Hello,

We build automatic cells round press brakes. We need a floor-standing six-axis robot arm with a vacuum gripper to tend them. It has to fetch a blank, hold it from below while it bends, follow it up, and stack it behind. We would take 1,500 arms a year.

The panels are sheet steel, up to 1.1 by 0.5 m and 10 kg. Many have a cut-out up to 400 mm long in the middle. The wrist must carry 20 kg, gripper included, with its centre up to 100 mm ahead of the mounting face and 100 mm to the side. We need 1.6 m from the upright axis to the centre of the wrist, 300° of swing, and 150°/s or more on the three main axes.

A panel must stay held if power or air fails, and a missed pick must be noticed. The vacuum line must not catch on the press tools or the panel.

The arm bolts to our floor plate, which has four M16 threads on a 290 mm square. The base with its sockets must stand within 450 mm square, and the whole arm with gripper may weigh 260 kg, which is what our hoist takes. The tool face is ISO 9409-1-50-4-M6. Our cabinet holds the drives and gives 200 V three-phase, 24 V and 5 V; air is 5 bar. The cell is fenced, with oil mist and metal dust, at 5 to 40 °C.

The arm should cost us no more than €14,000 to make, without the cabinet. It will be built in a robot works which, with its regular suppliers, has foundries, forging, machining, hobbing and grinding, sheet metal, plastics moulding, heat treatment, coating and electronics.

Regards,
Product manager, bending cells

The designer's answer:

**What the panel asks of each axis**

1. **Loads.** The tool face stands 100 mm from J5, so the load's lever about J5 is √(200² + 100²) = 224 mm. That gives 20 × 9.81 × 0.224 = 44 N·m on J5, and on J4 when the wrist is bent square. J6 sees 20 N·m. With the arm stretched out, the load alone puts 20 × 9.81 × (0.790 + 0.872 + 0.224) = 370 N·m on the shoulder and 215 N·m on the elbow.

2. **Lengths.** The shoulder stands 150 mm ahead of J1, the lower arm is 790 mm long, and the forearm is 835 mm long with a 250 mm offset. The reach is 150 + 790 + √(250² + 835²) = 1,812 mm.

3. **One-sided lower arm.** To hold a panel from below, the elbow must swing over and hang upside down. A forked lower arm would have to stay open for at least 349 mm of its length to let the J4 gearbox through. A single arm beside the elbow leaves J3 300° of travel.

**Torque without a balancer**

4. **Drives.** J1 to J3 use bought cycloidal reducers that contain their own main bearings. Planetary heads would need separate joint bearings and housings. J1 and J3 are hollow for the cables, so their motors stand beside the axis and drive through 4:1 and 5:1 spur pairs.

| Axis | Load alone, N·m | Rated, N·m | Motor × ratio | Speed | Motor rpm, of limit |
|---|---|---|---|---|---|
| J1 | acceleration only | 940 | 8 × 148 | 165°/s | 4,070 of 5,000 |
| J2 | 370 | 1,078 | 8 × 175 | 165°/s | 4,813 of 5,000 |
| J3 | 215 | 380 | 3.2 × 185 | 175°/s | 5,396 of 6,000 |
| J4 | 44 | 56 | 1.6 × 40 | 350°/s | 2,333 of 4,500 |
| J5 | 44 | 60 | 1.9 × 41.7 | 340°/s | 2,365 of 4,500 |
| J6 | 20 | 25 | 0.48 × 63.5 | 520°/s | 5,506 of 6,000 |

 With the links' own weight, J2 and J3 come to about their whole rating. This is an estimate, still to be tested.

5. **Aluminium above, iron below.** The lower arm's group is estimated at 37.9 kg, of which 17.4 kg is reducer. About 16 kg of the rest is the casting. In iron it would gain about 27 kg, which overloads J2, and with the turret in iron too the arm would pass 260 kg. All moving castings are therefore A356. The base doesn't move, so it is grey iron.

**A hose through the hand**

6. **Hollow wrist.** A hose outside the wrist would catch on the tools, so it runs inside a ring and out through a 27 mm way in the tool flange. A J6 motor in the wrist would be simplest, but the braked servo is 150 mm long and the ring is 112 mm across. The J5 and J6 motors therefore lie in the forearm.

7. **J6 drive.** A 24:48 belt turns a cross shaft on the J5 axis. Its 17-tooth sun drives a 54-tooth face gear through an idler. At J6's 56 N·m peak the belt pulls 56 / 3.18 / 0.0382 = 461 N, so each strand is set to 230 N.

8. **Wrist gears.** Three more cycloidal reducers would strain the cost aim, and hypoid pairs need a generator that our gear cutters don't run. Hobbed pinions with milled face gears turn the drive through a right angle at J4, J5 and J6. Shims set the face meshes; eccentrics set J5's spur pair and J6's sun. Crossed roller bearings of 80, 50 and 45 mm bore carry J4, J5 and J6.

**Keeping hold of the sheet**

9. **Gripper.** Four 60 mm cups stand on a 520 by 236 mm pattern, with 460 mm clear between the pairs for the cut-out. They pull 4 × 95 = 380 N against a panel's 98 N. Their tubes leave the post along the beam, two each way, and two twin clips on each side hold them under it. Left free, a tube would span 240 mm, enough for a press tool to catch.

10. **Failures.** The ejector's valve is normally open, so it goes on sucking without power. A non-return valve keeps the vacuum without air. To let go, one output cuts the ejector and another opens the blow-off valve. The cups are open to one line, so the vacuum switch, rightly set, reports a grip only when all four seal. Without air the arm would work on while the trapped vacuum leaks away, so an air switch comes in the box. It goes into the air line ahead of the base's inlet and is wired to the cabinet. Under 4 bar, a fifth below the supply, the controller sets the panel down.

**Ends of travel**

11. **J1 stop.** A 16 mm dog meets a 32 mm sleeve at 152 mm radius, at 180 − asin(24/152) = 171° each way. At J1's 2,400 N·m peak the post takes 16 kN, 55 mm above its socket, which gives about 270 MPa. A crash at full speed bends it, and it is then changed. How far the arm runs on meanwhile must be worked out, and the post made thicker if it doesn't stop the arm. J2 and J3 have sleeved posts too.

**Cables that twist**

12. **One loom.** It rises through the J1 pipe, loops outside the shoulder, and passes the J3 pipe and the J4 spindle. Acetal liners leave 50, 29 and 40 mm of bore there, and the wires twist over 500, 325 and 580 mm between clips. The vacuum hose runs by itself, in a 26 mm conduit across J5. Nothing electric lies beyond J5.

**Making, at 1,500 a year**

- Base, turret, lower arm, elbow casing, J4 gearbox, J5 gear case: sand cast with cores and drafted sides, bearing and joint faces machined.
- Forearm, wrist housing: gravity die cast. The forearm is an open trough, so the die forms its inside.
- Gears: mostly 16MnCr5, hobbed or milled and case-hardened, with bores or journals ground. The J2 spline and J4 wheel are tempered 42CrMo4.
- Pipes, spindle, holders, posts, tool flange: turned steel, ground at seal tracks and bearing seats.
- Plates, clamp rings, brackets, sheet covers: laser-cut, and bent where they need it. This needs no press tools, which serves the cost aim.
- Hoods and belt cover: moulded ABS. Liners and conduit clamp: turned acetal.
- Gripper: turned post, sawn beam and milled bars, all aluminium.
- Bought: motors with brakes and absolute encoders, two of them with gearheads, three reducers, bearings, seals, belt and pulleys, cups, tube clips, ejector, valve, filter, air switch, sockets.

**Assembly and service**

1. Fit the stop post, J1 pipe, reducer and centre gear to the base; lower the turret on and add the J1 motor.
2. Add the J2 reducer, the lower arm and the J2 motor.
3. Build the elbow with its J3 reducer and J4 gearbox, hang it on the arm, and add the J3 motor.
4. Build the forearm and wrist aside, setting each mesh on the way. Tension the belt, then clamp the motor's slide. Bolt the forearm to the J4 spindle.
5. Fit panel, junction box and valve rail; lay the loom and hose; close the covers.
6. Plug the hose's swivel in the open, then mount the gripper. Push the cup tubes through their clips and into their fittings.
7. Fill with grease and set the zeros by pin holes on J1 to J3 and notches on J4 to J6.

Conduit, liners and encoder cells can be changed in service.

**Check against the brief**

- 20 kg at the given centre: to be tested; J2 and J3 have no sure margin, and J4's 12 N·m over the load must also carry the forearm's off-centre weight. Before release, the torque in the worst pose must be worked out from weighed links; an axis over its rating needs a larger drive or lighter links.
- Reach 1.6 m: met, 1,812 mm.
- Swing 300°: met, 340°.
- Main axes 150°/s: met, 165, 165 and 175°/s.
- Mass 260 kg: met by estimate, 230 kg with gripper, valve gear and a panel.
- Base within 450 mm: met, 386 by 358 mm over the battery box and stop pier.
- Floor plate, tool face, supplies: met, with 18 mm holes for M16 on a 290 mm square, four M6 on a 50 mm circle round a 31.5 mm pilot, and 200 V, 24 V, 5 V and 5 bar.
- Cut-out of 400 mm: met with the 60 mm cups, 460 mm between the pairs; to be checked again with the larger ones.
- Panel of 10 kg: not met upright on oily sheet. Held flat and at rest, the cups pull 3.9 times its weight; held upright, it needs friction of 0.26, and oil can leave 0.1. Larger, ribbed cups must be chosen by test to hold twice the load, tilted and moving, and must stand far enough apart to leave 400 mm clear for the cut-out.
- Hold if power or air fails: to be tested, for how long the vacuum lasts without air. The air switch makes the arm set the panel down; this must be done within that time, with the gate locked until it has, even through a power cut.
- Missed pick noticed: not shown yet. The vacuum switch must be set above the vacuum that one open cup leaves, which has to be measured.
- Hose that can't catch: not met yet. It is covered in the forearm and in the wrist ring, but its conduit lies open between them, and so does the hose behind the J4 gearbox. The clipped cup tubes still lie open for about 100 mm beside the post and for 123 mm across the corner to the bar. All these open lengths need guards, which aren't in the model yet.
- Oil, dust, 5 to 40 °C: not met yet. The joints are sealed, which is still to be tested. The J3 and J4 motors' plugs aren't sealed and must be changed for sealed ones, and the heat of the hooded motors at 40 °C must be worked out.
- €14,000: not costed, which must be done before the design is frozen. Wrist gears of our own, sand castings and laser-cut sheet serve it.

Weak spots we accept:

- The face gears' flanks aren't ground. J6's play is estimated at 5 arcmin, or 0.8 mm at the panel's ends.
- The conduit bends tightly at J5 and is a wear part. Its life must be tested, to set when it is changed.
- J5's motion also turns J6. With both at full speed the J6 motor would need 6,600 rpm, so the controller must slow them.
- With a panel held, J3 and J5 can bring it against the arm; the controller must prevent this.
- The large castings need deburring by hand.

**To do next**

The model that follows still lacks the new cups, the hose guards and the sealed plugs. The gate lock belongs on the buyer's fence and must be asked for there, together with an input in the cabinet for the air switch. All of these hold up the arm's release.

design.py (build123d, millimetres) builds the pieces and their assembly, and ends with product, the parts list, where each made piece names the folder of its shop programs. Its other words: bodies: what moves as one, the first standing still; joins: how the copies of a body hold; joints: a tree, each at 0 in the pose drawn; couples: gears, screws, belts and cables; order: each copy with the way it comes from, and how far; show: about six seconds of the product at work; stands: false if it is held, hung or bolted down; mounted: what a wall, door or bench holds; yearly: how many are made in a year; spec: the ratings, loads, sizes and flows of such a product; drives: what moves each axis; tools: tool points with their payload; harnesses: wires and cables with their ends, holds and runs, cut to length. Part 1 of 6:

FILE: design.py
"""Six-axis press brake tending arm for 20 kg, with a hollow wrist and a vacuum gripper."""
import math
from functools import cache
from typing import NamedTuple

from build123d import *


class Holes(NamedTuple):
    """Like holes in the face that looks toward side. Places on a face are (y, z), (x, z) or (x, y)."""
    side: str
    level: float
    places: list
    d: float
    depth: float
    kind: str = "through"  # or "blind", "reamed", "tapped", "tapped through"
    sink: tuple = ()  # counterbore over the face: diameter, height
    pitch: float = 0  # of a fine or pipe thread


class Bore(NamedTuple):
    """A stepped bore; each step is (diameter, level of its floor, lead-in chamfer)."""
    side: str
    level: float
    place: tuple
    steps: list


class Pocket(NamedTuple):
    """A milled room over the floor at level; corners are (u, v, radius)."""
    side: str
    level: float
    height: float
    corners: list


class Recess(NamedTuple):
    """A milled ring between two diameters; the boss that stays in it has that lead-in."""
    side: str
    level: float
    place: tuple
    inner: float
    outer: float
    floor: float
    lead: float = 0


class Bend(NamedTuple):
    """A bend line in the flat; the flange lies to its left and folds up for a positive angle."""
    start: tuple
    end: tuple
    angle: float


class Sheet(NamedTuple):
    """A blank with its round holes (diameter, places), windows and bends."""
    thick: float
    corners: list
    holes: list = []
    windows: list = []
    bends: list = []
    radius: float = 1  # inside its bends, in thicknesses


# Taken off a tooth on fixed centres, and off a tooth of a mesh that is set by a shim or an eccentric.
BACKLASH, SET_BACKLASH = 0.06, 0.01
# Added to a face gear's gap for the run-out that the quench leaves: 0.11 on the wide J4 and J5 gears, 0.055 on the small, thick J6 gear.
FACE_BACKLASH, J6_FACE_BACKLASH = 0.07, 0.03


class Gear(NamedTuple):
    """Involute teeth between two levels, with a gap on +x."""
    module: float
    teeth: int
    start: float
    end: float
    shift: float = 0
    backlash: float = BACKLASH
    addendum: float = 1  # in modules


class FaceTeeth(NamedTuple):
    """A face gear's teeth between two radii, with a gap on +x; they look up (way 1) or down to the level of their pinion's axis."""
    teeth: int
    inner: float
    outer: float
    axis: float
    pinion: Gear
    way: int = 1
    backlash: float = FACE_BACKLASH

    @property
    def tip(self):
        return self.axis - self.way * self.pinion.module * (self.pinion.teeth / 2 + self.pinion.shift - 1)

    @property
    def root(self):
        return self.axis - self.way * (tip_d(self.pinion) / 2 + 0.4)

    @property
    def ratio(self):
        return self.teeth / self.pinion.teeth


def polar(radius, angle, centre=(0, 0)):
    return centre[0] + radius * math.cos(math.radians(angle)), centre[1] + radius * math.sin(math.radians(angle))


def circle(d, count, first=0, centre=(0, 0)):
    """Places evenly spaced on a bolt circle."""
    return [polar(d / 2, first + 360 * k / count, centre) for k in range(count)]


def oblong(u0, u1, v0, v1, radius=0):
    return [(u0, v0, radius), (u1, v0, radius), (u1, v1, radius), (u0, v1, radius)]


def disc(d, centre=(0, 0)):
    return oblong(centre[0] - d / 2, centre[0] + d / 2, centre[1] - d / 2, centre[1] + d / 2, d / 2)


def grid(us, vs):
    return [(u, v) for u in us for v in vs]


def shifted(places, by):
    return [(u + by[0], v + by[1]) for u, v in places]


def arc(radius, start, end, centre=(0, 0)):
    """The two rounded corners that make up an arc of an outline."""
    quarter = (end - start) / 4
    return [(*polar(radius / math.cos(math.radians(quarter)), start + quarter * k, centre), radius) for k in (1, 3)]


# ---------------------------------------------------------------- axes
# Each link is drawn with x forward, y to the robot's left and z up, the lower arm upright and the forearm level.
SHOULDER = (150, 525)  # J2 ahead of J1, and above the floor
ARM_LENGTH = 790
ELBOW_OFFSET = 250
FOREARM_LENGTH = 835
WRIST_LENGTH = 100
ELBOW, ROLL, WRIST = (0, ARM_LENGTH), (0, ELBOW_OFFSET), (FOREARM_LENGTH, 0)  # J3, J4 and J5 on the link before
POSE = {"J1": 0, "J2": -35, "J3": -140, "J4": 0, "J5": 55, "J6": 0}
# J3 is measured between the two arms; from the horizontal, with J2, it covers more than 460 degrees.
TRAVEL = {"J1": (-170, 170), "J2": (-100, 160), "J3": (-220, 80), "J4": (-200, 200), "J5": (-140, 140), "J6": (-450, 450)}

# ---------------------------------------------------------------- outer shapes, castings with their machining stock
DRAFT, CAST_FILLET = 1.5, 4
FOOT, FOOT_HEIGHT = 343, 25
BASE_D, BASE_TOP, STOCK = 310, 230, 3
PANEL_BOX = oblong(-188, -100, -96, 96, 14)
PANEL_BOX_TOP = 205
STOP_PIER = oblong(-46, 46, -186, -135, 16)  # takes the J1 stop post
TURRET_PARTING, TURRET_BOTTOM, TURRET_DECK, J1_PAD, J1_PAD_END, J2_STOP_TOP = -60, 297, 340, 364, 174, 436
TURRET_EDGE, DECK_EDGE, SHOULDER_BLEND, J1_PAD_BLEND, WAIST_R, NAPE_R = 8, 16, 20, 10, 70, 48
TURRET_PLAN = [(172, -60, 40), (184, 10, 30), (100, 152, 120), (-154, 152, 150), (-154, -154, 150), (90, -154, 110)]
J1_PAD_PLAN = [(-94, J1_PAD_END + STOCK, 30), (-94, 32, 50), (54, 32, 50), (54, J1_PAD_END + STOCK, 30)]
J1_SEAL_BOSS = [(0, TURRET_DECK - 1), (116, TURRET_DECK - 1), (96, 353, 4), (0, 353)]  # on the deck, round the seal of the J1 pipe
J2_HOUSING_D, J2_CASE_FACE, J2_MOTOR_FACE = 236, -92, 20
J2_RIB_D, J2_RIB_END = 21, -28  # round ribs behind the two top bolts of the J2 reducer
# The shoulder flows from the round of the J2 reducer into the outline of the hood.
# Its rows: y, the x of its front, back and foot, the z of its top, knee and waist, the chamfer of its brow, and the radius of its corners.
SHOULDER_ROWS = [(J2_CASE_FACE - STOCK, 268, 32, 203, 643, 491, 370, 68, 115), (TURRET_PARTING, 269, 31, 204, 644, 489, 370, 68, 115),
                 (J2_MOTOR_FACE + STOCK, 266.5, 42, 200, 603, 464, 368, 38, 25)]
J2_STOP_LUG = oblong(-50, 0, -95, -50, 14)
HOOD_WALL, SHUT_OFF = 3, 3.5  # where cavity and core shut on each other, the edges lean by that many degrees
TURRET_HOOD_RIM, TURRET_HOOD_EDGE, TURRET_HOOD_BLEND = 24, 16, 5
# A hood's rows: y, then the (x, z) of the centres of its rounded corners.
J2_HOOD_ROWS = [(0, [(250, 468), (250, 556), (221, 586), (-52, 586), (-52, 373), (190, 373)]),
                (218, [(246, 469), (246, 553), (218, 582), (-48, 582), (-48, 377), (188, 377)]),
                (238, [(234, 473), (234, 543), (205, 564), (-40, 564), (-40, 385), (181, 385)])]
J1_HOOD_ROWS = [(0, [(95, 570), (42, 616), (-70, 616), (-92, 590), (-92, 375), (95, 375)]),
                (150, [(90, 568), (36, 612), (-66, 612), (-89, 586), (-89, 379), (90, 379)]),
                (165, [(-88, 584), (-88, 380)]),
                (236, [(60, 563), (-40.5, 563), (-40.5, 386), (60, 386)])]
ARM_PARTING, ARM_FACE, ARM_WALL = -150, -120, 12
SHOULDER_HUB_D, SHOULDER_HUB_BACK, ELBOW_HUB_D, ELBOW_HUB_BACK = 234, -176, 168, -186
# The lower arm's rows: z, half width, y of its back.
ARM_ROWS = [(30, 106, -171), (85, 99, -173), (140, 86, -196), (195, 76, -220), (250, 73, -225), (305, 73, -225), (360, 73, -225),
            (415, 73, -225), (470, 73, -225), (525, 73, -224), (580, 73, -220), (635, 73, -209), (690, 72, -193), (745, 67, -183)]
ARM_HOLES, ARM_HOLE_D = [(0, 250), (0, 420), (0, 590)], 35
ELBOW_PARTING, CASING_SIDE, J3_CASE_FACE, J3_MOTOR_FACE, CASING_EDGE, TABLE_BLEND = -37, -97, -95, -24, 10, 8
# One outline runs round the J3 reducer and its motor, up the haunch behind the J4 gearbox and along the gusset under it; the gearbox's seat is cut from it.
CASING_OUTLINE = [(250, 146, 14), (-66, 146, 70), (-118, 66, 70), (-118, -46, 60), (-58, -98, 90), (58, -98, 96), (120, 16, 90), (250, 84, 14)]
TABLE_UNDER, TABLE_TOP, TABLE_STOCK, TABLE_X, TABLE_END = 82, 96, 6, (64, 204), 120
TABLE = oblong(TABLE_X[0] + 2, TABLE_X[1] + 8, TABLE_UNDER - TABLE_STOCK, 116, 7)
GEARBOX_SEAT = [(TABLE_X[0], TABLE_TOP + TABLE_STOCK, 3), (TABLE_X[1], TABLE_TOP + TABLE_STOCK, 7), (TABLE_X[1], 0), (300, 0), (300, 200), (TABLE_X[0], 200)]
J3_LUG_FACE, GEARBOX_LUG_BACK = -116, 77  # J3's two stop lugs
CASING_LUG, GEARBOX_LUG = [(98, 13, 7), (113, 13, 7), (114, 32.5, 2), (150, 32.5, 8), (162, 91, 8), (98, 91, 8)], oblong(J3_LUG_FACE, -70, 104, 140, 6)
ELBOW_HOOD_RIM, ELBOW_HOOD_EDGE = -23, 22
ELBOW_HOOD_ROWS = [(-45, [(30, 81), (-66, 81), (-95, 50), (-95, -56), (-70, -92), (2, -102), (30, -80)]),
                   (158, [(26, 77), (-60, 77), (-91, 44), (-91, -54), (-68, -88), (0, -98), (26, -78)])]
GEARBOX_PARTING, GEARBOX_HEEL, GEARBOX_BACK, GEARBOX_NOSE, GEARBOX_EDGE = 135, 67, 82, 204, 8
# The gearbox's drum, neck and foot are one outline, which tapers from an octagon to the round of the forearm.
# Its rows: x, half the drum across its flats, the radius of its corners, half the neck, and how far the foot is drawn in.
GEARBOX_ROWS = [(GEARBOX_PARTING, 102, 30, 70, 0), (144, 100.5, 31, 69, 0.3), (154, 96.5, 34, 67, 0.6), (164, 91, 39, 63, 1), (174, 85, 44, 59, 1.7), (184, 79, 49, 55, 3.2),
                (193, 73.5, 54, 51, 5.6), (200, 69.5, 57, 47, 8.6), (GEARBOX_NOSE + 2, 66, 60, 42, 13)]
GEARBOX_FOOT = [(CASING_SIDE, 128, 16), (102, 136, 13)]  # on each side: y, its top, the radius of its edge
COVER_SEAT = [(40, 128), (GEARBOX_BACK - STOCK, 140, 4), (GEARBOX_BACK - STOCK, 400), (40, 400)]
NECK_BOSS_D, NECK_BOSS_PLACE, NECK_BOSS_FACE = 28, (0, 146), 213
NECK_BOSS_TAP = Holes("+X", NECK_BOSS_FACE - 2, [NECK_BOSS_PLACE], 8, 12, "tapped", (18, 2))  # for the user's equipment
FOREARM_ROOT, FOREARM_END, FOREARM_RIM, FOREARM_EDGE, TROUGH_EDGE = 206, 660, -22, 12, 8
# The rows of the forearm and of the trough in it: x, then the (y, half height) of the centres of their rounded corners.
FOREARM_ROWS = [(213, [(0, 51.5)]), (214, [(-36, 50.7)]), (215, [(-48, 28)]), (310, [(-62, 50.2), (-82, 28)]), (450, [(-82, 49.8), (-93, 32)]),
                (570, [(-97, 49.4)]), (651, [(-97, 49.4)]), (653, [(0, 51.5)])]
TROUGH_ROWS = [(238, [(60, 44.5)]), (240, [(-39, 42.5)]), (241, [(-48, 25)]), (310, [(-60, 44.5), (-76, 25.5)]), (450, [(-80, 46.7), (-89, 30.5)]), (450, [(60, 49.5)]),
               (570, [(-90, 46.5)]), (637, [(-90, 46.5)]), (640, [(60, 49.5)])]
# The root flange and its two gussets, under the cable cover: y, from and to in x, half height
ROOT_ROWS = [(FOREARM_RIM, 202, 400, 61), (26, 203, 246, 59.5), (54, 204, 230, 24)]
CASE_INNER, CASE_OUTER, CASE_EDGE, NOSE_R, NOSE_BLEND, CASE_HALF, CASE_SHOULDER, CASE_FLANGE = -51, -106, 10, 66.5, 14, 63, -92, 674
CASE_PARTING = CASE_OUTER - STOCK + CASE_EDGE * (1 + math.sin(math.radians(DRAFT)))
# The gear case sweeps down from the forearm's section to a slim arm. Its rows: x, the y and the half height of its inner face, and the radii of its edges and shoulders.
CASE_ROWS = [(650, FOREARM_RIM, 60.2, 5, 1000), (674, -22.5, 59.8, 6, 600), (698, -28, 52, 12, 70), (722, -43, 42, 16, 28), (746, -53, 38, 18, 22)]
RING_D, RING_BACK, RING_FRONT = 112, 37.5, 78
CHEEK_OUTER, CHEEK_INNER, CHEEK_R = -50, -26.5, RING_D / 2
# Cheek and ring are one knuckle: the radii of its throat, of the edge round the throat, of its front edge, and of its heel on the J5 axis and at the front.
WRIST_THROAT, WRIST_EDGE, RING_EDGE, WRIST_HEEL = 20, 11, 7, (8, 52)

# ---------------------------------------------------------------- standard parts
PITCH = {3: 0.5, 4: 0.7, 5: 0.8, 6: 1, 8: 1.25, 10: 1.5, 12: 1.75, 14: 2}
G_EIGHTH, G_QUARTER = (9.73, 0.907), (13.16, 1.337)  # ISO 228 pipe threads: diameter, pitch
CAP_HEAD = {3: (5.5, 2.5), 4: (7, 3), 5: (8.5, 4), 6: (10, 5), 8: (13, 6), 10: (16, 8), 12: (18, 10), 14: (21, 12)}  # diameter, key
BUTTON_HEAD = {4: (7.6, 2.2, 2.5), 5: (9.5, 2.75, 3), 6: (10.5, 3.3, 4)}  # diameter, height, key
PLAY, WIDE_PLAY = 0.04, 0.15  # come off the diameter of a pilot, and of one that is 140 or more across
TIGHT, BONDED, FLOAT, NIP = 0.01, 0.03, 0.3, 0.25  # bearings: a pressed seat, a bonded seat, end float, and how far a clamped ring stands proud
SHIM = 0.5  # each face gear's shim is picked at assembly, in steps of 0.01, to set its mesh; drawn at nominal thickness
MASTER_PIN = 8  # a loose pin through two reamed holes gives J1, J2 and J3 their reference; J4, J5 and J6 have pairs of notches
CIRCLIP_GROOVE, CIRCLIP_THICK = 28.6, 1.5
STEEL_SHEET = 2.5
HOSE_D, AIR_TUBE_D = 6, 10
LINER_WALL, LINER_FIT = 2, 0.08  # a liner is pressed into each end of the hollow shafts of J1, J3 and J4, and the two meet in the middle
# There a bead on each snaps into a groove, which keeps it in when the acetal shrinks or creeps
BEAD_HIGH, BEAD_RAMP, BEAD_LAND, BEAD_LENGTH, BEAD_ROOM = 0.4, 3, 1, 5, 0.2
WIDE_BEND = 2  # the stronger sheet is bent on two thicknesses
K_FACTOR = {1: 0.38, WIDE_BEND: 0.43}  # by the inner radius in thicknesses
CLINCH = {3: (4.2, 6.3, 1.5), 4: (5.4, 7.9, 2), 5: (6.4, 8.7, 2), 6: (8.7, 11, 4)}  # self-clinching nuts: shank, body, height
# Bearings and lip seals: bore, outside, width
J1_GEAR_BEARING, J1_PINION_BEARING, J3_GEAR_BEARING = (75, 95, 10), (30, 55, 9), (45, 58, 7)
J4_BEARING, J5_BEARING, J6_BEARING = (80, 120, 16), (50, 80, 13), (45, 70, 10)
PULLEY_BEARING, SUN_BEARING, IDLER_BEARING = (15, 32, 9), (10, 26, 8), (16, 20, 10)
J1_SEAL, J3_SEAL, J4_FRONT_SEAL, J4_REAR_SEAL, J5_SEAL = (60, 80, 8), (38, 50, 7), (100, 120, 12), (50, 72, 8), (110, 122, 7)
CROSS_SHAFT_SEAL, J6_FRONT_SEAL, J6_REAR_SEAL = (20, 28, 6), (63, 80, 9), (50, 62, 7)  # every seal's track begins with a cone to DIN 3760
# O-rings: bore, cord
J1_CARRIER_RING, J1_CASE_RING, J1_MOTOR_RING, J2_MOTOR_RING, J2_CASE_RING = (164.8, 2.62), (215.6, 2.62), (104.4, 3.1), (114.4, 3.1), (189.3, 5.7)
J2_CARRIER_RING, J3_CASE_RING, J3_PIPE_RING, J5_MOTOR_RING, J6_HOUSING_RING = (171.1, 2.62), (152.1, 2.62), (43.5, 2), (46, 2), (90, 1.5)
J1_PIPE_RING, SMALL_MOTOR_RING, J4_COVER_RING, MOTOR_BUSH_RING = (72, 2), (66, 2), J2_CARRIER_RING, (52, 1.5)
# Liquid sealant closes the metal faces under the lower arm's shoulder, the J4 gearbox, the J5 gear case and the three face gears; not drawn
# The bolts of the forearm, the J5 motor and the idler stud are sealed, and all screws are locked, with thread compound; not drawn


class Motor(NamedTuple):
    """A servo motor with brake and encoder: its flange is on z = 0 and its shaft points to +z."""
    square: float
    length: float
    pilot: tuple  # diameter, height
    bolt_circle: float
    bolt: float
    ear: float
    shaft: tuple  # diameter, from, to
    key: tuple  # width, length, middle
    end_thread: float = 0  # in the shaft
    sockets: tuple = ((16, 32), (12, 12))  # power and encoder: size, distance from the back
    sealed: bool = False  # its sockets are round and screwed
    rearward: bool = False  # they lie side by side and look toward its back


# Motors
BIG_MOTOR = Motor(130, 222, (110, 6), 145, 8, 7, (16, 12, 38), (5, 20, 25), sockets=((23, 48), (12, 14)), sealed=True)
J3_MOTOR = Motor(80, 178, (70, 3), 90, 6, 6, (10, 9, 32.5), (3, 16, 21), 4)
J4_MOTOR = J3_MOTOR._replace(length=116)
J5_MOTOR = Motor(60, 220, (50, 7), 70, 5, 6, (14, 9, 37), (5, 22, 23), 5, ((14, 20), (12, 20)), True, True)  # with its gearhead in line
J6_MOTOR = Motor(40, 150, (30, 2.5), 46, 4, 5, (), (), sockets=J5_MOTOR.sockets, sealed=True, rearward=True)  # comes bolted to the side of its gearhead
J6_GEARHEAD = Motor(42, 85, (35, 5.5), 50, 4, 8, (12, 7, 26), (4, 14, 17), 4)
KEY_DEPTH = {3: (1.8, 1.4), 4: (2.5, 1.8), 5: (3, 2.3)}  # DIN 6885: in the shaft, in the hub


def motor_holes(motor, side, level, centre, depth, kind="tapped"):
    return Holes(side, level, circle(motor.bolt_circle, 4, 45, centre), motor.bolt, depth, kind)


def grooved(d, groove):
    """The corners of a groove in a land of diameter d, in the order of its from and to."""
    root, start, end = groove
    return [(d, start), (root, start), (root, end), (d, end)]


def bead(d, tip):
    """The corners of the bead on a liner of that outside, from its tip: lead-in, land and back."""
    crest = d + 2 * BEAD_HIGH
    return [(d - 2 * BEAD_HIGH, tip), (crest, tip + BEAD_RAMP), (crest, tip + BEAD_RAMP + BEAD_LAND), (d, tip + BEAD_LENGTH)]


def bead_groove(bore, start, end):
    """The groove for the beads of two liners whose mouths stand at those levels."""
    middle, half = (start + end) / 2, FLOAT + BEAD_LENGTH + BEAD_ROOM
    return bore + 2 * (BEAD_HIGH + BEAD_ROOM), middle + half, middle - half


def liner(d, length):
    """The profile of an acetal tube of that outside, whose bell mouth stands on z = 0; its corners are (diameter, z, radius)."""
    bore, lip = round(d) - 2 * LINER_WALL, round(d) + 4
    return [(bore, -length, 1), *bead(d, -length), (d, 0), (lip, 0), (lip, 6, 0.5), (bore, 6, 3)]


def tip_d(gear):
    return gear.module * (gear.teeth + 2 * gear.addendum)


def centres(a, b):
    return a.module * (a.teeth + b.teeth) / 2


def slanted(corners, angle, centre=(0, 0)):
    """An outline turned by that angle, and moved to centre."""
    return [(*polar(v, angle + 90, polar(u, angle, centre)), r) for u, v, r in corners]


def dowel_seats(dowels):
    """A reamed hole for the first of two dowels, and for the second a short slot that points at it."""
    first, second = dowels.places
    angle, r = math.degrees(math.atan2(second[1] - first[1], second[0] - first[0])), dowels.d / 2
    floor = dowels.level - int(dowels.side[0] + "1") * dowels.depth
    return dowels._replace(places=[first]), Pocket(dowels.side, floor, dowels.depth, slanted(oblong(-r - 0.5, r + 0.5, -r, r, r), angle, second))


def witness(side, level, start, end):
    """A mastering notch, 3 wide and 1 deep, between two places on a face."""
    (u0, u1), (v0, v1) = (sorted(pair) for pair in zip(start, end))
    return Pocket(side, level - int(side[0] + "1"), 1, oblong(u0 - 1.5, u1 + 1.5, v0 - 1.5, v1 + 1.5, 1.5))


# ---------------------------------------------------------------- base and J1
BASE_ROOM_D, BASE_ROOM_TOP, J1_CARRIER_FOOT = 264, 184, 225
BASE_FUNNEL = 28  # a cast cone leads the harness into the J1 pipe
J1_CASE_D, J1_CARRIER_D, J1_PILOT_D, J1_GEAR_FOOT = 250, 176, 210, 312
J1_PIPE_FOOT, J1_PIPE_GROOVE = 218, (72.8, 220, 222.7)  # a groove is its root, from and to
BASE_SEAT = Bore("+Z", BASE_TOP, (0, 0), [(J1_CARRIER_D, J1_CARRIER_FOOT, 0.5), (76, J1_PIPE_FOOT, 1), (70, BASE_ROOM_TOP - 1, 0)])
FLOOR_HOLES = Holes("+Z", 22, grid((-145, 145), (-145, 145)), 18, 22, sink=(34, 4))
LOCATING_HOLES = Holes("+Z", FOOT_HEIGHT, grid((-156, 156), (-112, 112)), 8, FOOT_HEIGHT)
LIFTING_TAPS = Holes("+Z", 23, grid((-104, 104), (-152, 152)), 12, 23, "tapped through", (31, 3))  # for eyebolts DIN 580 M12 or fork brackets
J1_CARRIER_TAPS = Holes("+Z", J1_CARRIER_FOOT, circle(140, 6), 14, 28, "tapped")
J1_CARRIER_HOLES = Holes("+Z", 285, J1_CARRIER_TAPS.places, 15, 60, sink=(22, 15))
# The turret's dog meets the post's sleeve one degree beyond each end of J1. The post bears the drive's peak; a crash at full speed bends it, and it is then changed.
STOP_RADIUS, STOP_SLEEVE, STOP_POST_FOOT, STOP_LEVEL, DOG_TOP = 152, (24, 32, 20), 170, 275, 329
STOP_POST = [(0, STOP_POST_FOOT), (STOP_SLEEVE[1] - PLAY, STOP_POST_FOOT, 1), (STOP_SLEEVE[1] - PLAY, STOP_LEVEL), (STOP_SLEEVE[0] - PLAY, STOP_LEVEL),
             (STOP_SLEEVE[0] - PLAY, STOP_LEVEL + STOP_SLEEVE[2], 1), (0, STOP_LEVEL + STOP_SLEEVE[2])]
STOP_SOCKET = Bore("+Z", BASE_TOP, (0, -STOP_RADIUS), [(STOP_SLEEVE[1], STOP_POST_FOOT, 1)])
STOP_SCREW_TAP = Holes("-Y", -182, [(0, 200)], 8, 15, "tapped through")
DOG_SLOT = Pocket("-Z", DOG_TOP, DOG_TOP - TURRET_BOTTOM, oblong(-8, 8, STOP_RADIUS - 16, STOP_RADIUS + 16, 8))
STOP_DOG = oblong(PLAY - 8, 8 - PLAY, STOP_RADIUS - 16 + PLAY, STOP_RADIUS + 16 - PLAY, 8 - PLAY)
DOG_HOLE = Holes("+Y", J1_PAD_END, [(0, 321)], 6.6, 7)
DOG_TAP = Holes("+Y", STOP_RADIUS + 16, DOG_HOLE.places, 6, 12, "tapped")
J1_MASTER_HOLES = [Holes(side, level, [(-98, -98)], MASTER_PIN, depth, "reamed") for side, level, depth in (("+Z", BASE_TOP, 12), ("-Z", TURRET_BOTTOM, 44))]
TURRET_SPARE_TAPS = [Holes("+Y", level, [(x, 310)], 8, 10, "tapped", (12, 8)) for x, level in ((-61, J1_PAD_END - 1), (80, 139))]  # for the user's equipment
PANEL_FACE = -180
PANEL_WINDOW = Pocket("-X", -162, 18, oblong(-70, 70, 42, 180, 10))
PANEL_TAPS = Holes("-X", PANEL_FACE, grid((-81, 81), (42, 115, 188)), 5, 10, "tapped")
POWER_SOCKET, SIGNAL_SOCKET, AIR_INLET, BATTERY_BOX = (-46, 123), (-4, 158), (-4, 112), (45, 130)
POWER_SOCKET_SCREWS, BATTERY_SCREWS = grid((-16, 16), (-51.5, 51.5)), [(0, -40), (0, 40)]
SHELF_TOP, SHELF_SCREWS = 52.5, [(-8, 66), (50, 66)]
EARTH_POINT, EARTH_WASHER, EARTH_LUG = (-85, 54), 0.6, 0.8
BOARD_SIZE, BOARD_THICK, BOARD_PLACE, STANDOFF = (56, 76), 1.6, (-134, 24), 10
BOARD_LEVEL = SHELF_TOP - STEEL_SHEET + STANDOFF
BOARD_HOLES = grid((-23.5, 23.5), (-33.5, 33.5))
J1_PIPE_BORE, J1_PIPE_TOP = 54, 366
J1_LINER = liner(J1_PIPE_BORE + LINER_FIT, (J1_PIPE_TOP - J1_PIPE_FOOT) / 2 - FLOAT)
J1_BEAD_GROOVE = bead_groove(J1_PIPE_BORE, J1_PIPE_FOOT, J1_PIPE_TOP)
J1_PIPE = [(J1_PIPE_BORE, J1_PIPE_FOOT, 2), (76 - PLAY, J1_PIPE_FOOT, 0.5), *grooved(76 - PLAY, J1_PIPE_GROOVE), (76 - PLAY, J1_CARRIER_FOOT),
           (J1_SEAL[0], J1_CARRIER_FOOT), (J1_SEAL[0], 360), (56, J1_PIPE_TOP), (J1_PIPE_BORE, J1_PIPE_TOP, 0.5), *grooved(J1_PIPE_BORE, J1_BEAD_GROOVE)]
J1_WHEEL_TEETH, J1_PINION_TEETH = Gear(1.5, 112, J1_GEAR_FOOT, 324), Gear(1.5, 28, 38, 53)
J1_MOTOR_ANGLE = 100
J1_MOTOR_PLACE = polar(centres(J1_WHEEL_TEETH, J1_PINION_TEETH), J1_MOTOR_ANGLE)
J1_BEARING_AT, J1_SEAL_AT, J1_PINION_BEARING_AT, J1_NUT_SEAT = 328, 340, 17, 39
J1_CENTRE_GEAR = [(80, J1_GEAR_FOOT, 0.5), (tip_d(J1_WHEEL_TEETH), J1_GEAR_FOOT), (tip_d(J1_WHEEL_TEETH), J1_WHEEL_TEETH.end), (81, J1_WHEEL_TEETH.end),
                  (81, J1_BEARING_AT), (75 + TIGHT, J1_BEARING_AT), (75 + TIGHT, 338, 0.5), (64, 338, 0.5), (64, 315.5), (80, 315.5)]
J1_GEAR_HOLES = Holes("+Z", 317.5, circle(106, 6), 6.6, 5.5, sink=(11, 6.5))
J1_PINION = [(16, 12, 0.5), (30 + TIGHT, 12, 0.5), *grooved(30 + TIGHT, (CIRCLIP_GROOVE, 15.4, J1_PINION_BEARING_AT)), (30 + TIGHT, 26), (35, 26), (35, J1_PINION_TEETH.start),
             (tip_d(J1_PINION_TEETH), J1_PINION_TEETH.start), (tip_d(J1_PINION_TEETH), J1_PINION_TEETH.end), (28, J1_PINION_TEETH.end, 0.5), (28, J1_NUT_SEAT), (16, J1_NUT_SEAT)]
TURRET_J1_BORE = Bore("-Z", TURRET_BOTTOM, (0, 0), [(J1_PILOT_D, 303, 0.5), (178, 327, 0), (95 + BONDED, 338 + FLOAT, 0.5), (89, 339.5, 0), (80, 348, 0.5), (64, 373, 0)])
TURRET_HOLES = Holes("+Z", 329, [polar(117, 18 * k) for k in (2, 3, *range(8, 17))], 11, 32, sink=(18, 45))
J1_MOTOR_PAD = Pocket("+Z", J1_PAD, 10, oblong(-110, 74, 30, 192, 8))
J1_MOTOR_BORE = Bore("+Z", J1_PAD, J1_MOTOR_PLACE, [(BIG_MOTOR.pilot[0], 355.6, 1), (55, 337, 0.5), (50, 308, 0)])
J1_MOTOR_TAPS = motor_holes(BIG_MOTOR, "+Z", J1_PAD, J1_MOTOR_PLACE, 16)
# J1's grease goes in at the pinion, down through the reducer and out of the base.
TURRET_GREASE_PORTS = Holes("+Y", 173, [(-34, 318)], 10, 10, "tapped", (14, 2), 1)
TURRET_GREASE_WAYS = Holes("+Y", 163, TURRET_GREASE_PORTS.places, 8, 46, "blind")
J1_DRAIN = Holes("+Z", J1_CARRIER_FOOT, [(0, 74)], 7, 23, "blind")
J1_DRAIN_PORT = Holes("+Y", 151, [(0, 208)], 10, 11, "tapped", pitch=1)
J1_DRAIN_WAY = Holes("+Y", J1_DRAIN_PORT.level, J1_DRAIN_PORT.places, 8.5, 82, "blind")

# ---------------------------------------------------------------- J2 and lower arm
ARM_SEAT, J2_CARRIER_D, J2_PILOT_D, CASE_BACK = -125, 184, 190, -117
TURRET_J2_BORE = Bore("-Y", J2_CASE_FACE, SHOULDER, [(199.6, -85.7, 0.5), (J2_PILOT_D, -54, 0)])
J2_CASE_TAPS = Holes("-Y", J2_CASE_FACE, circle(215, 12, 15, SHOULDER), 10, 23, "tapped")
J2_CASE_HOLES = Holes("-Z", -107, circle(215, 12, 15), 11, 15, sink=(17, 10))
J2_CASE_PAD = Pocket("-Y", J2_CASE_FACE, 5, oblong(12, 310, 372, 690, 26))
J2_MOTOR_PAD = Pocket("+Y", J2_MOTOR_FACE, 5, [(0, 404, 26), (310, 378, 26), (310, 650, 26), (0, 650, 26)])
J2_MOTOR_BORE = Bore("+Y", J2_MOTOR_FACE, SHOULDER, [(121, 17.6, 0), (BIG_MOTOR.pilot[0], 13, 0.5), (40, -4, 0)])
J2_MOTOR_TAPS = motor_holes(BIG_MOTOR, "+Y", J2_MOTOR_FACE, SHOULDER, 16)
J2_GREASE_PORTS = Holes("-X", 42, [(-38, 484), (-38, 565)], 10, 11, "tapped", (14, 12), 1)  # each bath has an inlet and a vent
J2_GREASE_WAYS = Holes("-X", J2_GREASE_PORTS.level, J2_GREASE_PORTS.places, 8, 47, "blind")
SPLINE_TEETH = Gear(1.25, 24, 78, 98)
J2_SPLINE = [(16, 12, 0.5), (26, 12, 0.5), (26, SPLINE_TEETH.start), (tip_d(SPLINE_TEETH), SPLINE_TEETH.start), (tip_d(SPLINE_TEETH), SPLINE_TEETH.end), (16, SPLINE_TEETH.end, 0.5)]
SPLINE_BOLT_SEAT = SPLINE_TEETH.end + 5
SPLINE_WASHER = [(6.6, SPLINE_TEETH.end), (24, SPLINE_TEETH.end, 0.5), (24, SPLINE_BOLT_SEAT, 0.5), (6.6, SPLINE_BOLT_SEAT)]
DRAW_NUT = [(0, 38), (15, 38, 0.5), (15, 68, 0.5), (0, 68)]
DRAW_NUT_TAPS = [Holes("-Z", 38, [(0, 0)], 10, 15, "tapped"), Holes("+Z", 68, [(0, 0)], 6, 14, "tapped through")]
DRAW_NUT_FLATS = [Pocket("+Z", 60, 8, oblong(-14, 14, *sorted((6.5 * way, 20 * way)))) for way in (1, -1)]
JOINT_PLATE, SHOULDER_FLOOR, ELBOW_FLOOR, ELBOW_WAY_D, J3_CARRIER_D = 6, -154, -149, 83, 140
ARM_FACES = [Pocket("+Y", ARM_FACE, 5, disc(d + 20, centre)) for d, centre in ((SHOULDER_HUB_D, (0, 0)), (ELBOW_HUB_D, ELBOW))]
ARM_BORES = [Bore("+Y", ARM_FACE, (0, 0), [(J2_CARRIER_D, ARM_SEAT, 0.5)]), Bore("+Y", ARM_FACE, ELBOW, [(J3_CARRIER_D, ARM_SEAT, 0.5), (ELBOW_WAY_D, ELBOW_FLOOR - 1, 0)]),
             Bore("-Y", -184, (0, 0), [(204, SHOULDER_HUB_BACK, 0), (172, SHOULDER_FLOOR, 0)]), Bore("-Y", -194, ELBOW, [(153, ELBOW_HUB_BACK, 0), (126, ELBOW_FLOOR, 0)])]
SHOULDER_HOLES = Holes("-Y", SHOULDER_FLOOR, circle(140, 12, 15), 13.5, ARM_SEAT - SHOULDER_FLOOR)
ELBOW_BOLTS = circle(104, 8, 22.5)
ELBOW_HOLES = Holes("-Y", ELBOW_FLOOR, [(x, z + ARM_LENGTH) for x, z in ELBOW_BOLTS], 9, ARM_SEAT - ELBOW_FLOOR)
SHOULDER_COVER_TAPS = Holes("-Y", SHOULDER_HUB_BACK, circle(187, 6), 5, 10, "tapped")
ELBOW_COVER_TAPS = Holes("-Y", ELBOW_HUB_BACK, [polar(69, a, ELBOW) for a in (-20, 55, 125, 200)], 5, 10, "tapped")
ARM_WINDOW = oblong(-22, 22, 290, 410, 22)
# The buffer lands on the turret two to four degrees beyond each end of J2. Its post stands in a deep socket, which bears the drive's peak and the arm's weight; the bolt only keeps it in.
BUFFER_D, BUFFER_CORE_D, BUFFER_HIGH, BUFFER_DEEP, BUFFER_SEAT, BUFFER_LEVEL = 50, 40, 46, 50, 28, ARM_FACE - 2.5
BUFFER_POST = [(13, -BUFFER_DEEP), (BUFFER_CORE_D - PLAY, -BUFFER_DEEP, 1), (BUFFER_CORE_D - PLAY, BUFFER_HIGH, 1), (20, BUFFER_HIGH), (20, BUFFER_SEAT), (13, BUFFER_SEAT)]
BUFFER_TAP, BUFFER_BOSS = Holes("+Y", BUFFER_LEVEL - BUFFER_DEEP, [(-27, 184)], 12, 26, "tapped"), oblong(-110, 5, 110, 216, 24)
BUFFER_SOCKET = Bore("+Y", BUFFER_LEVEL + STOCK, BUFFER_TAP.places[0], [(BUFFER_D + 1, BUFFER_LEVEL, 0), (BUFFER_CORE_D, BUFFER_TAP.level, 0.5)])
ARM_BOSS_TAP = Holes("+Y", BUFFER_LEVEL, [(16, 190)], 10, 17, "tapped", (32, 3))
STOP_BOSS = [(10.5, 0), (31, 0, 0.5), (31, 14, 2), (17, 14), (17, 5), (10.5, 5)]  # bolted on
ARM_CLIP_PAD = Pocket("-Y", -222, 5, oblong(-22, 32, 218, 289, 8))
ARM_EARTH_TAP = Holes("-Y", ARM_CLIP_PAD.level, [(21, 281)], 5, 11, "tapped through")
J2_MASTER_PLACE, J3_MASTER_PLACE = (-107.5, 0), (-95, 47)  # the holes line up at J2 = 0 and J3 = -90
J2_MASTER_HOLE = Holes("-Y", J2_CASE_FACE, shifted([J2_MASTER_PLACE], SHOULDER), MASTER_PIN, 10, "reamed")
ARM_MASTER_HOLES = [Holes("+Y", ARM_FACE, [place], MASTER_PIN, depth, "reamed") for place, depth in ((J2_MASTER_PLACE, 59), ((-J3_MASTER_PLACE[1], ARM_LENGTH + J3_MASTER_PLACE[0]), 9))]
# The J3 stop post meets a lug of the elbow casing or of the gearbox two degrees beyond each end of J3.
J3_STOP_SOCKET, J3_STOP_PAD = Bore("+Y", ARM_FACE - 1, (37, 658), [(STOP_SLEEVE[1], ARM_SEAT, 0.5)]), oblong(14, 68, 635, 681, 10)
J3_STOP_TAP = Holes("+Y", ARM_SEAT, [J3_STOP_SOCKET.place], 10, 22, "tapped through")
J3_SLEEVE_AT, J3_STOP_SEAT = 5, 14
J3_STOP_POST = [(10.5, 0), (STOP_SLEEVE[1] - PLAY, 0, 0.5), (STOP_SLEEVE[1] - PLAY, J3_SLEEVE_AT), (STOP_SLEEVE[0] - PLAY, J3_SLEEVE_AT),
                (STOP_SLEEVE[0] - PLAY, J3_SLEEVE_AT + STOP_SLEEVE[2], 1), (17, J3_SLEEVE_AT + STOP_SLEEVE[2]), (17, J3_STOP_SEAT), (10.5, J3_STOP_SEAT)]

# ---------------------------------------------------------------- J3 and elbow casing
J3_CASE_D, J3_PILOT_D, J3_BEARING_AT, J3_SEAL_AT = 184, 148, -44, -35.5
J3_WHEEL_TEETH, MOTOR_PINION_TEETH = Gear(1, 110, -56, -46), Gear(1, 22, 21, 33)
MOTOR_PINION = [(10, 9, 0.3), (18, 9, 0.3), (18, MOTOR_PINION_TEETH.start), (tip_d(MOTOR_PINION_TEETH), MOTOR_PINION_TEETH.start), (tip_d(MOTOR_PINION_TEETH), MOTOR_PINION_TEETH.end), (10, MOTOR_PINION_TEETH.end)]
J3_MOTOR_PLACE = (-centres(J3_WHEEL_TEETH, MOTOR_PINION_TEETH), 0)
J3_CENTRE_GEAR = [(54, J3_WHEEL_TEETH.start, 0.5), (tip_d(J3_WHEEL_TEETH), J3_WHEEL_TEETH.start), (tip_d(J3_WHEEL_TEETH), J3_WHEEL_TEETH.end), (49, J3_WHEEL_TEETH.end),
                  (49, J3_BEARING_AT), (45 + TIGHT, J3_BEARING_AT), (45 + TIGHT, -37, 0.5), (40, -37, 0.3), (40, -53.5), (54, -53.5)]
J3_GEAR_HOLES = Holes("+Z", -50.5, circle(68, 6), 4.5, 5.5, sink=(8, 4.5))
J3_PIPE_BORE, J3_PIPE_END = 33, -25
J3_LINER = liner(J3_PIPE_BORE + LINER_FIT, (J3_PIPE_END - ARM_SEAT) / 2 - FLOAT)
J3_BEAD_GROOVE = bead_groove(J3_PIPE_BORE, ARM_SEAT, J3_PIPE_END)
J3_PIPE = [(J3_PIPE_BORE, ARM_SEAT, 2), (68, ARM_SEAT, 0.5), (68, ARM_SEAT + 4), (J3_SEAL[0], ARM_SEAT + 4), (J3_SEAL[0], -29), (35, J3_PIPE_END), (J3_PIPE_BORE, J3_PIPE_END, 0.5),
           *grooved(J3_PIPE_BORE, J3_BEAD_GROOVE)]
J3_PIPE_HOLES = Holes("-Z", ARM_SEAT, circle(58, 4, 45), 4.5, 4)
CASING_J3_BORE = Bore("-Y", J3_CASE_FACE, (0, 0), [(J3_PILOT_D, -66, 0.5), (118, J3_BEARING_AT, 0), (58 + BONDED, -37 + FLOAT, 0.5), (54, -36, 0), (50, -28.5, 0.5), (40, J3_MOTOR_FACE + 1, 0)])
J3_CASE_PAD = Pocket("-Y", J3_CASE_FACE, STOCK, disc(J3_CASE_D + 8))
J3_CASE_TAPS = Holes("-Y", J3_CASE_FACE, [polar(85, 30 * k) for k in range(-5, 6)], 6, 17, "tapped")
J3_CASE_HOLES = Holes("-Z", -110.5, J3_CASE_TAPS.places, 6.6, 15.5, sink=(11, 6.5))
J3_MOTOR_PAD = Pocket("+Y", J3_MOTOR_FACE, 5, oblong(-150, 54, -130, 176, 26))
J3_MOTOR_BORE = Bore("+Y", J3_MOTOR_FACE, J3_MOTOR_PLACE, [(J3_MOTOR.pilot[0], -28.6, 0.5), (29, -63.5, 0)])
J3_MOTOR_TAPS = motor_holes(J3_MOTOR, "+Y", J3_MOTOR_FACE, J3_MOTOR_PLACE, 12)
CASING_GREASE_PORTS = Holes("+Y", J3_MOTOR_FACE, [(10, 48), (-14, -47)], 10, 20, "tapped through", pitch=1)
J3_MASTER_HOLE = Holes("+Y", J3_MOTOR_FACE, [J3_MASTER_PLACE], MASTER_PIN, J3_MOTOR_FACE - CASING_SIDE + 1, "reamed")

# ---------------------------------------------------------------- pinion cartridges of J4 and J5
# After hardening, each wrist gear is held by its teeth while its bore or journals, and a face gear's seating faces, are ground true to them.
HOLDER_FLANGE = 5


class Cartridge(NamedTuple):
    """A pinion shaft with its wheel, in two bearings in a holder whose flange seats on z = 0."""
    bearing: tuple
    d: float
    length: float
    flats: float  # across the flange
    pinion: Gear
    wheel: Gear
    hub: tuple  # of the wheel: diameter, far end
    key: tuple
    screw: float

    @property
    def holder(self):
        _, seat_d, wide = self.bearing
        return [(seat_d, -HOLDER_FLANGE, 0.3), (self.d + 28, -HOLDER_FLANGE), (self.d + 28, 0), (self.d - PLAY, 0), (self.d - PLAY, self.length, 0.5), (seat_d, self.length, 0.3),
                (seat_d, self.length - wide), (seat_d - 4, self.length - wide), (seat_d - 4, wide - HOLDER_FLANGE), (seat_d, wide - HOLDER_FLANGE)]

    @property
    def holder_flats(self):
        return [Pocket("-Z", 0.5, HOLDER_FLANGE + 1, oblong(*sorted((self.flats / 2 * way, 40 * way)), -40, 40)) for way in (1, -1)]

    @property
    def holder_holes(self):
        return Holes("-Z", -HOLDER_FLANGE, circle(self.d + 16, 2, 90), 6.6, HOLDER_FLANGE)

    @property
    def spacer(self):
        """Takes the wheel screw's force past the balls."""
        d, _, wide = self.bearing
        return [(d + 0.25, wide - HOLDER_FLANGE), (d + 4, wide - HOLDER_FLANGE, 0.3), (d + 4, self.length - wide, 0.3), (d + 0.25, self.length - wide)]

    @property
    def shaft_tap(self):
        return Holes("-Z", self.hub[1] + 0.2, [(0, 0)], self.screw, 12, "tapped")

    @property
    def shaft(self):
        d, tail, teeth = self.bearing[0], self.shaft_tap.level, self.pinion
        return [(0, tail), (d, tail, 0.5), (d, self.length), (d + 4, self.length), (d + 4, teeth.start), (tip_d(teeth), teeth.start), (tip_d(teeth), teeth.end), (0, teeth.end)]

    @property
    def wheel_profile(self):
        bore, (hub, tail), teeth = self.bearing[0] + BONDED, self.hub, self.wheel
        return [(bore, tail), (hub, tail, 0.3), (hub, teeth.start), (tip_d(teeth), teeth.start), (tip_d(teeth), teeth.end), (hub, teeth.end), (hub, -HOLDER_FLANGE - 1),
                (bore + 6, -HOLDER_FLANGE), (bore, -HOLDER_FLANGE, 0.3)]


J4_CARTRIDGE = Cartridge((12, 28, 8), 36, 34, 40, Gear(1.5, 13, 38, 49, 0.3, SET_BACKLASH), Gear(1, 110, -20, -12), (22, -32), (4, 25, -18.5), 5)
J5_CARTRIDGE = Cartridge((17, 35, 14), 42, 73, 43, Gear(2, 14, 81, 91.5, 0.3, SET_BACKLASH), Gear(1.25, 28, -28, -12, 0, SET_BACKLASH), (28, -30), (5, 22, -17.5), 6)

# ---------------------------------------------------------------- J4 gearbox
J4_PINION_PLACE, J4_HOLDER_SEAT, J4_BEARING_AT, J4_SEAL_AT = (GEARBOX_PARTING, 0), 125, 170, 192
J4_MOTOR_PLACE = (GEARBOX_PARTING, centres(J4_CARTRIDGE.wheel, MOTOR_PINION_TEETH))
TABLE_PAD, TABLE_FACE = Pocket("-Z", TABLE_UNDER, 8, oblong(36, 234, 16, 142, 26)), Pocket("+Z", TABLE_TOP, 9, oblong(TABLE_X[0] + 1, 230, -126, 148, 26))
J4_MOTOR_BORE = Bore("-Z", TABLE_UNDER, J4_MOTOR_PLACE, [(J4_MOTOR.pilot[0], 86.6, 0.5), (28, TABLE_TOP + 1, 0)])
J4_MOTOR_TAPS = motor_holes(J4_MOTOR, "-Z", TABLE_UNDER, J4_MOTOR_PLACE, 10)
GEARBOX_TAPS = Holes("-Z", TABLE_TOP, [(80, 42), (190, 42), (82, 88), (188, 88), (182, -64), (122, -68)], 8, 19, "tapped")
TABLE_HOLES = [Holes("-Z", TABLE_UNDER, places, 9, TABLE_TOP - TABLE_UNDER, sink=(15, high)) for places, high in ((GEARBOX_TAPS.places[:4], 8), (GEARBOX_TAPS.places[4:5], 42), (GEARBOX_TAPS.places[5:], 90))]

WHEEL_HUB_ROOM = Bore("+Z", TABLE_TOP, J4_PINION_PLACE, [(26, 87, 0)])
GEARBOX_DOWELS = Holes("-Z", TABLE_TOP, [(80, 64), (190, -42)], 6, 9, "reamed")
TABLE_DOWELS = Holes("+Z", TABLE_TOP, GEARBOX_DOWELS.places, 6, 8, "reamed")
MOTOR_COVER_TAPS = Holes("+Z", TABLE_TOP, grid((82, 135, 188), (112,)), 5, TABLE_TOP - TABLE_UNDER, "tapped through")
GEARBOX_BORES = [Bore("-X", GEARBOX_BACK, ROLL, [(176, 93, 1), (174, 150, 0), (148, J4_BEARING_AT + NIP, 0), (120, 186, 0.5)]), Bore("+X", GEARBOX_NOSE, ROLL, [(120, J4_SEAL_AT, 1), (108, 185, 0)]),
                 Bore("-Z", TABLE_TOP, J4_PINION_PLACE, [(117, 116, 0), (68, J4_HOLDER_SEAT, 0), (J4_CARTRIDGE.d, 165, 0.5)]), Bore("-Z", TABLE_TOP, J4_MOTOR_PLACE, [(28, 122, 0)])]
J4_COVER_PAD, NOSE_PAD = Pocket("-X", GEARBOX_BACK, 6, oblong(-130, 130, 145, 380, 26)), Pocket("+X", GEARBOX_NOSE, STOCK, disc(168, ROLL))
J4_HOLDER_TAPS = Holes("-Z", J4_HOLDER_SEAT, shifted(J4_CARTRIDGE.holder_holes.places, J4_PINION_PLACE), 6, 12, "tapped")
J4_RING_SCREWS = circle(134, 12, 15)
J4_RING_TAPS = Holes("-X", J4_BEARING_AT + NIP, shifted(J4_RING_SCREWS, ROLL), 5, 11, "tapped")
J4_COVER_TAPS = Holes("-X", GEARBOX_BACK, circle(188, 8, 22.5, ROLL), 5, 11, "tapped")
GEARBOX_TOP = 349
RAIL_TAPS = Holes("+Z", GEARBOX_TOP, grid((104, 134), (-30, 30)), 6, 12, "tapped")
GEARBOX_GREASE_PORTS = Holes("+Y", 99.5, grid((GEARBOX_PARTING,), (274, 226, 112)), 10, 21, "tapped through", (14, 4), 1)  # the last opens into the spur stage
GEARBOX_VENT = Holes("+Z", GEARBOX_TOP, [(134, 0)], 10, 13, "tapped through", pitch=1)
J4_NOTCHES = [witness("+X", GEARBOX_NOSE, (0, ELBOW_OFFSET + 64.5), (0, ELBOW_OFFSET + 72)), witness("-X", FOREARM_ROOT, (0, 52), (0, 62))]
J4_FACE_TEETH = FaceTeeth(104, 77, 85, GEARBOX_PARTING, J4_CARTRIDGE.pinion)
SPINDLE_SHOULDER = 137
J4_GEAR_WEB = (127, SPINDLE_SHOULDER - SHIM)
J4_FACE_GEAR = [(84, 112, 0.5), (170, 112, 0.5), (170, J4_FACE_TEETH.tip), (154, J4_FACE_TEETH.tip), (154, 122.5), (100, 122.5), (100, J4_GEAR_WEB[1], 0.5),
                (50, J4_GEAR_WEB[1], 0.5), (50, J4_GEAR_WEB[0]), (84, J4_GEAR_WEB[0])]
SPINDLE_BORE, SPINDLE_TAIL, ROOT_INSIDE = 44, 73, 232
J4_LINER = liner(SPINDLE_BORE + LINER_FIT, (ROOT_INSIDE - SPINDLE_TAIL) / 2 - FLOAT)
J4_BEAD_GROOVE = bead_groove(SPINDLE_BORE, SPINDLE_TAIL, ROOT_INSIDE)
J4_SPINDLE = [(SPINDLE_BORE, SPINDLE_TAIL, 0.5), (46.4, SPINDLE_TAIL), (50 - PLAY, 78), (50 - PLAY, SPINDLE_SHOULDER), (80, SPINDLE_SHOULDER, 0.5), (80, 186), (93, 186), (93, 187), (100, 194), (100, FOREARM_ROOT, 1),
              (50 - PLAY, FOREARM_ROOT), (50 - PLAY, 210, 0.5), (SPINDLE_BORE, 210, 1), *grooved(SPINDLE_BORE, J4_BEAD_GROOVE)]
# The J4 spacer, the J5 pilot ring and the cartridge spacers are lapped to length at assembly, to nip their bearings; drawn at nominal length
J4_SPACER = [(80.1, SPINDLE_SHOULDER, 0.5), (94, SPINDLE_SHOULDER, 0.5), (94, J4_BEARING_AT, 0.5), (80.1, J4_BEARING_AT, 0.5)]
FOREARM_BOLTS = circle(66, 10)[1:]  # the tenth place takes the dowel
J4_GEAR_HOLES = Holes("+Z", J4_GEAR_WEB[1], FOREARM_BOLTS, 9, J4_GEAR_WEB[1] - J4_GEAR_WEB[0])
SPINDLE_HOLES = [Holes("+Z", FOREARM_ROOT, FOREARM_BOLTS, 9, FOREARM_ROOT - SPINDLE_SHOULDER), Holes("+Z", FOREARM_ROOT, circle(66, 1), 6, 8, "reamed")]
J4_COVER_BACK, J4_COVER_GROOVE = 74, (171.8, 86, 89.6)
J4_COVER = [(54, J4_COVER_BACK, 0.5), (200, J4_COVER_BACK, 1), (200, GEARBOX_BACK), (176 - WIDE_PLAY, GEARBOX_BACK), *grooved(176 - WIDE_PLAY, J4_COVER_GROOVE),
            (176 - WIDE_PLAY, 92, 0.5), (72, 92, 1), (72, 79), (54, 79)]
J4_COVER_HOLES = [Holes("-Z", J4_COVER_BACK, circle(188, 8, 22.5), 5.5, 8), Holes("-Z", J4_COVER_BACK, [(-29, -70), (-29, -40)], 6, 13, "tapped")]

# ---------------------------------------------------------------- forearm and J5 gear case
J5_MOTOR_FACE, J5_HOLDER_SEAT = 648, 697
FOREARM_BORE = Bore("-X", FOREARM_ROOT, (0, 0), [(50, 210.5, 0.5), (SPINDLE_BORE, ROOT_INSIDE + 2, 0)])
FOREARM_TAPS = Holes("-X", FOREARM_ROOT, FOREARM_BOLTS, 8, 27, "tapped through")
FOREARM_DOWEL = Holes("-X", FOREARM_ROOT, SPINDLE_HOLES[1].places, 6, 9, "reamed")
COVER_SHEET, COVER_SPAN, COVER_HALF, COVER_SIDE, COVER_FLAT, COVER_EDGE = 2, (210, 600), 61.5, 68, 28, -38
COVER_LANDS = [Pocket("+Y", COVER_EDGE - 2, 20, oblong(190, FOREARM_END + 10, *sorted((COVER_HALF * way, 80 * way)), 8)) for way in (1, -1)]
COVER_TAPS, MOTOR_PLATE_TAPS = ([Holes(side, COVER_HALF * way, grid(row, (-31,)), 4, 11, "tapped through") for side, way in (("+Z", 1), ("-Z", -1))] for row in ((250, 410, 570), (611, 639)))
J5_PINION_PLACE, J5_MOTOR_ANGLE, J5_MOTOR_TEETH = (-79, 0), -35, Gear(1.25, 23, 20, 37.5, 0, SET_BACKLASH)
J5_MOTOR_PLACE = polar(centres(J5_CARTRIDGE.wheel, J5_MOTOR_TEETH), J5_MOTOR_ANGLE, J5_PINION_PLACE)
J5_MOTOR_PINION = [(J5_MOTOR.shaft[0] + BONDED, J5_MOTOR.shaft[1], 0.3), (25, J5_MOTOR.shaft[1], 0.3), (25, J5_MOTOR_TEETH.start), (tip_d(J5_MOTOR_TEETH), J5_MOTOR_TEETH.start),
                   (tip_d(J5_MOTOR_TEETH), J5_MOTOR_TEETH.end), (J5_MOTOR.shaft[0] + BONDED, J5_MOTOR_TEETH.end)]
J5_MOTOR_SEAT = Pocket("+Y", -86, 66, oblong(630, J5_MOTOR_FACE, -56, 56, 7.5))
# The J5 motor's pilot sits in an eccentric bush. With the gears in mesh and the motor's bolts snug, a blade through the window in the end wall levers
# the bush round by its notches until the spur pair just runs free at its tightest place; then the bolts and the lock screw are tightened.
ECCENTRIC, END_WALL = 0.2, FOREARM_END - J5_MOTOR_FACE
J5_MOTOR_BORE = Bore("+X", FOREARM_END, polar(ECCENTRIC, J5_MOTOR_ANGLE + 90, J5_MOTOR_PLACE), [(55, J5_MOTOR_FACE - 1, 0.5)])
MOTOR_BUSH_D, MOTOR_BUSH_GROOVE = J5_MOTOR_BORE.steps[0][0] - PLAY, (52.7, 8.6, 10.6)
MOTOR_BUSH = [(38, 0), (MOTOR_BUSH_D, 0, 0.3), *grooved(MOTOR_BUSH_D, MOTOR_BUSH_GROOVE), (MOTOR_BUSH_D, END_WALL - FLOAT, 0.3), (38, END_WALL - FLOAT)]
MOTOR_BUSH_NOTCHES = [Pocket("-Z", 3, 3, slanted(oblong(23, 29.5, -1.5, 1.5, 1.5), angle)) for angle in range(0, 360, 30)]
BUSH_WINDOW = Pocket("+Y", FOREARM_RIM - 8, 8, oblong(J5_MOTOR_FACE - 14, J5_MOTOR_FACE + 3.5, J5_MOTOR_PLACE[1] - 20, J5_MOTOR_PLACE[1] + 20, 7.5))
BUSH_LOCK_TAP = Holes("-Z", -62.5, [(FOREARM_END - END_WALL / 2, J5_MOTOR_BORE.place[0])], 4, 17.5, "tapped through")
MOTOR_BUSH_AT = J5_MOTOR_FACE + FLOAT  # the motor's O-ring presses the bush onto the gear case, so its end float lies toward the motor
MOTOR_BUSH_SEAT = Bore("-Z", 0, (ECCENTRIC, 0), [(J5_MOTOR.pilot[0], J5_MOTOR.pilot[1] + 1.6 - FLOAT, 0.5)])
J5_MOTOR_TAPS = motor_holes(J5_MOTOR, "+X", FOREARM_END, J5_MOTOR_PLACE, END_WALL, "tapped through")
CASE_HOLES = Holes("-X", FOREARM_END, grid((-87, -38), (-54, 54)), 6.6, CASE_FLANGE - FOREARM_END)
CASE_BOLT_WALL = 41.5
CASE_BOLT_SEATS = [Pocket("+Y", -94, 73, oblong(CASE_FLANGE, CASE_FLANGE + 44, *sorted((CASE_BOLT_WALL * way, 72 * way)), 7.5)) for way in (1, -1)]
CASE_DOWELS = Holes("-X", FOREARM_END, grid((-62,), (-54, 54)), 6, 9, "reamed")
FOREARM_END_HOLES = [Holes("+X", FOREARM_END, CASE_HOLES.places, 6, END_WALL + 2, "tapped"), Holes("+X", FOREARM_END, CASE_DOWELS.places, 6, 8, "reamed")]
CASE_FACE = Pocket("+Y", CASE_INNER, 5, oblong(CASE_ROWS[-1][0], 940, -100, 100, 26))
SPUR_ROOM = Pocket("-X", J5_HOLDER_SEAT, J5_HOLDER_SEAT - FOREARM_END, oblong(-101, -57, -36, 36, 10))
CASE_BORES = [Bore("-X", J5_HOLDER_SEAT, J5_PINION_PLACE, [(J5_CARTRIDGE.d, 771, 0.5), (36, 790, 0)]), Bore("-X", FOREARM_END, J5_MOTOR_PLACE, [(34, 693, 0)])]
J5_HOLDER_TAPS = Holes("-X", J5_HOLDER_SEAT, shifted(J5_CARTRIDGE.holder_holes.places, J5_PINION_PLACE), 6, 12, "tapped")
# The J5 bearing's inner ring is clamped on a hollow stub of the gear case; the face gear holds its outer ring and is bolted to the wrist's cheek.
J5_BEARING_AT = -68.5
J5_BEARING_END = J5_BEARING_AT + J5_BEARING[2]
STUB_END, STUB_BORE_D, J5_SEAL_FLOOR, PULLEY_BEARING_SEAT, CROSS_SEAL_FLOOR = J5_BEARING_END - NIP, 22, -58.5, -91, -83
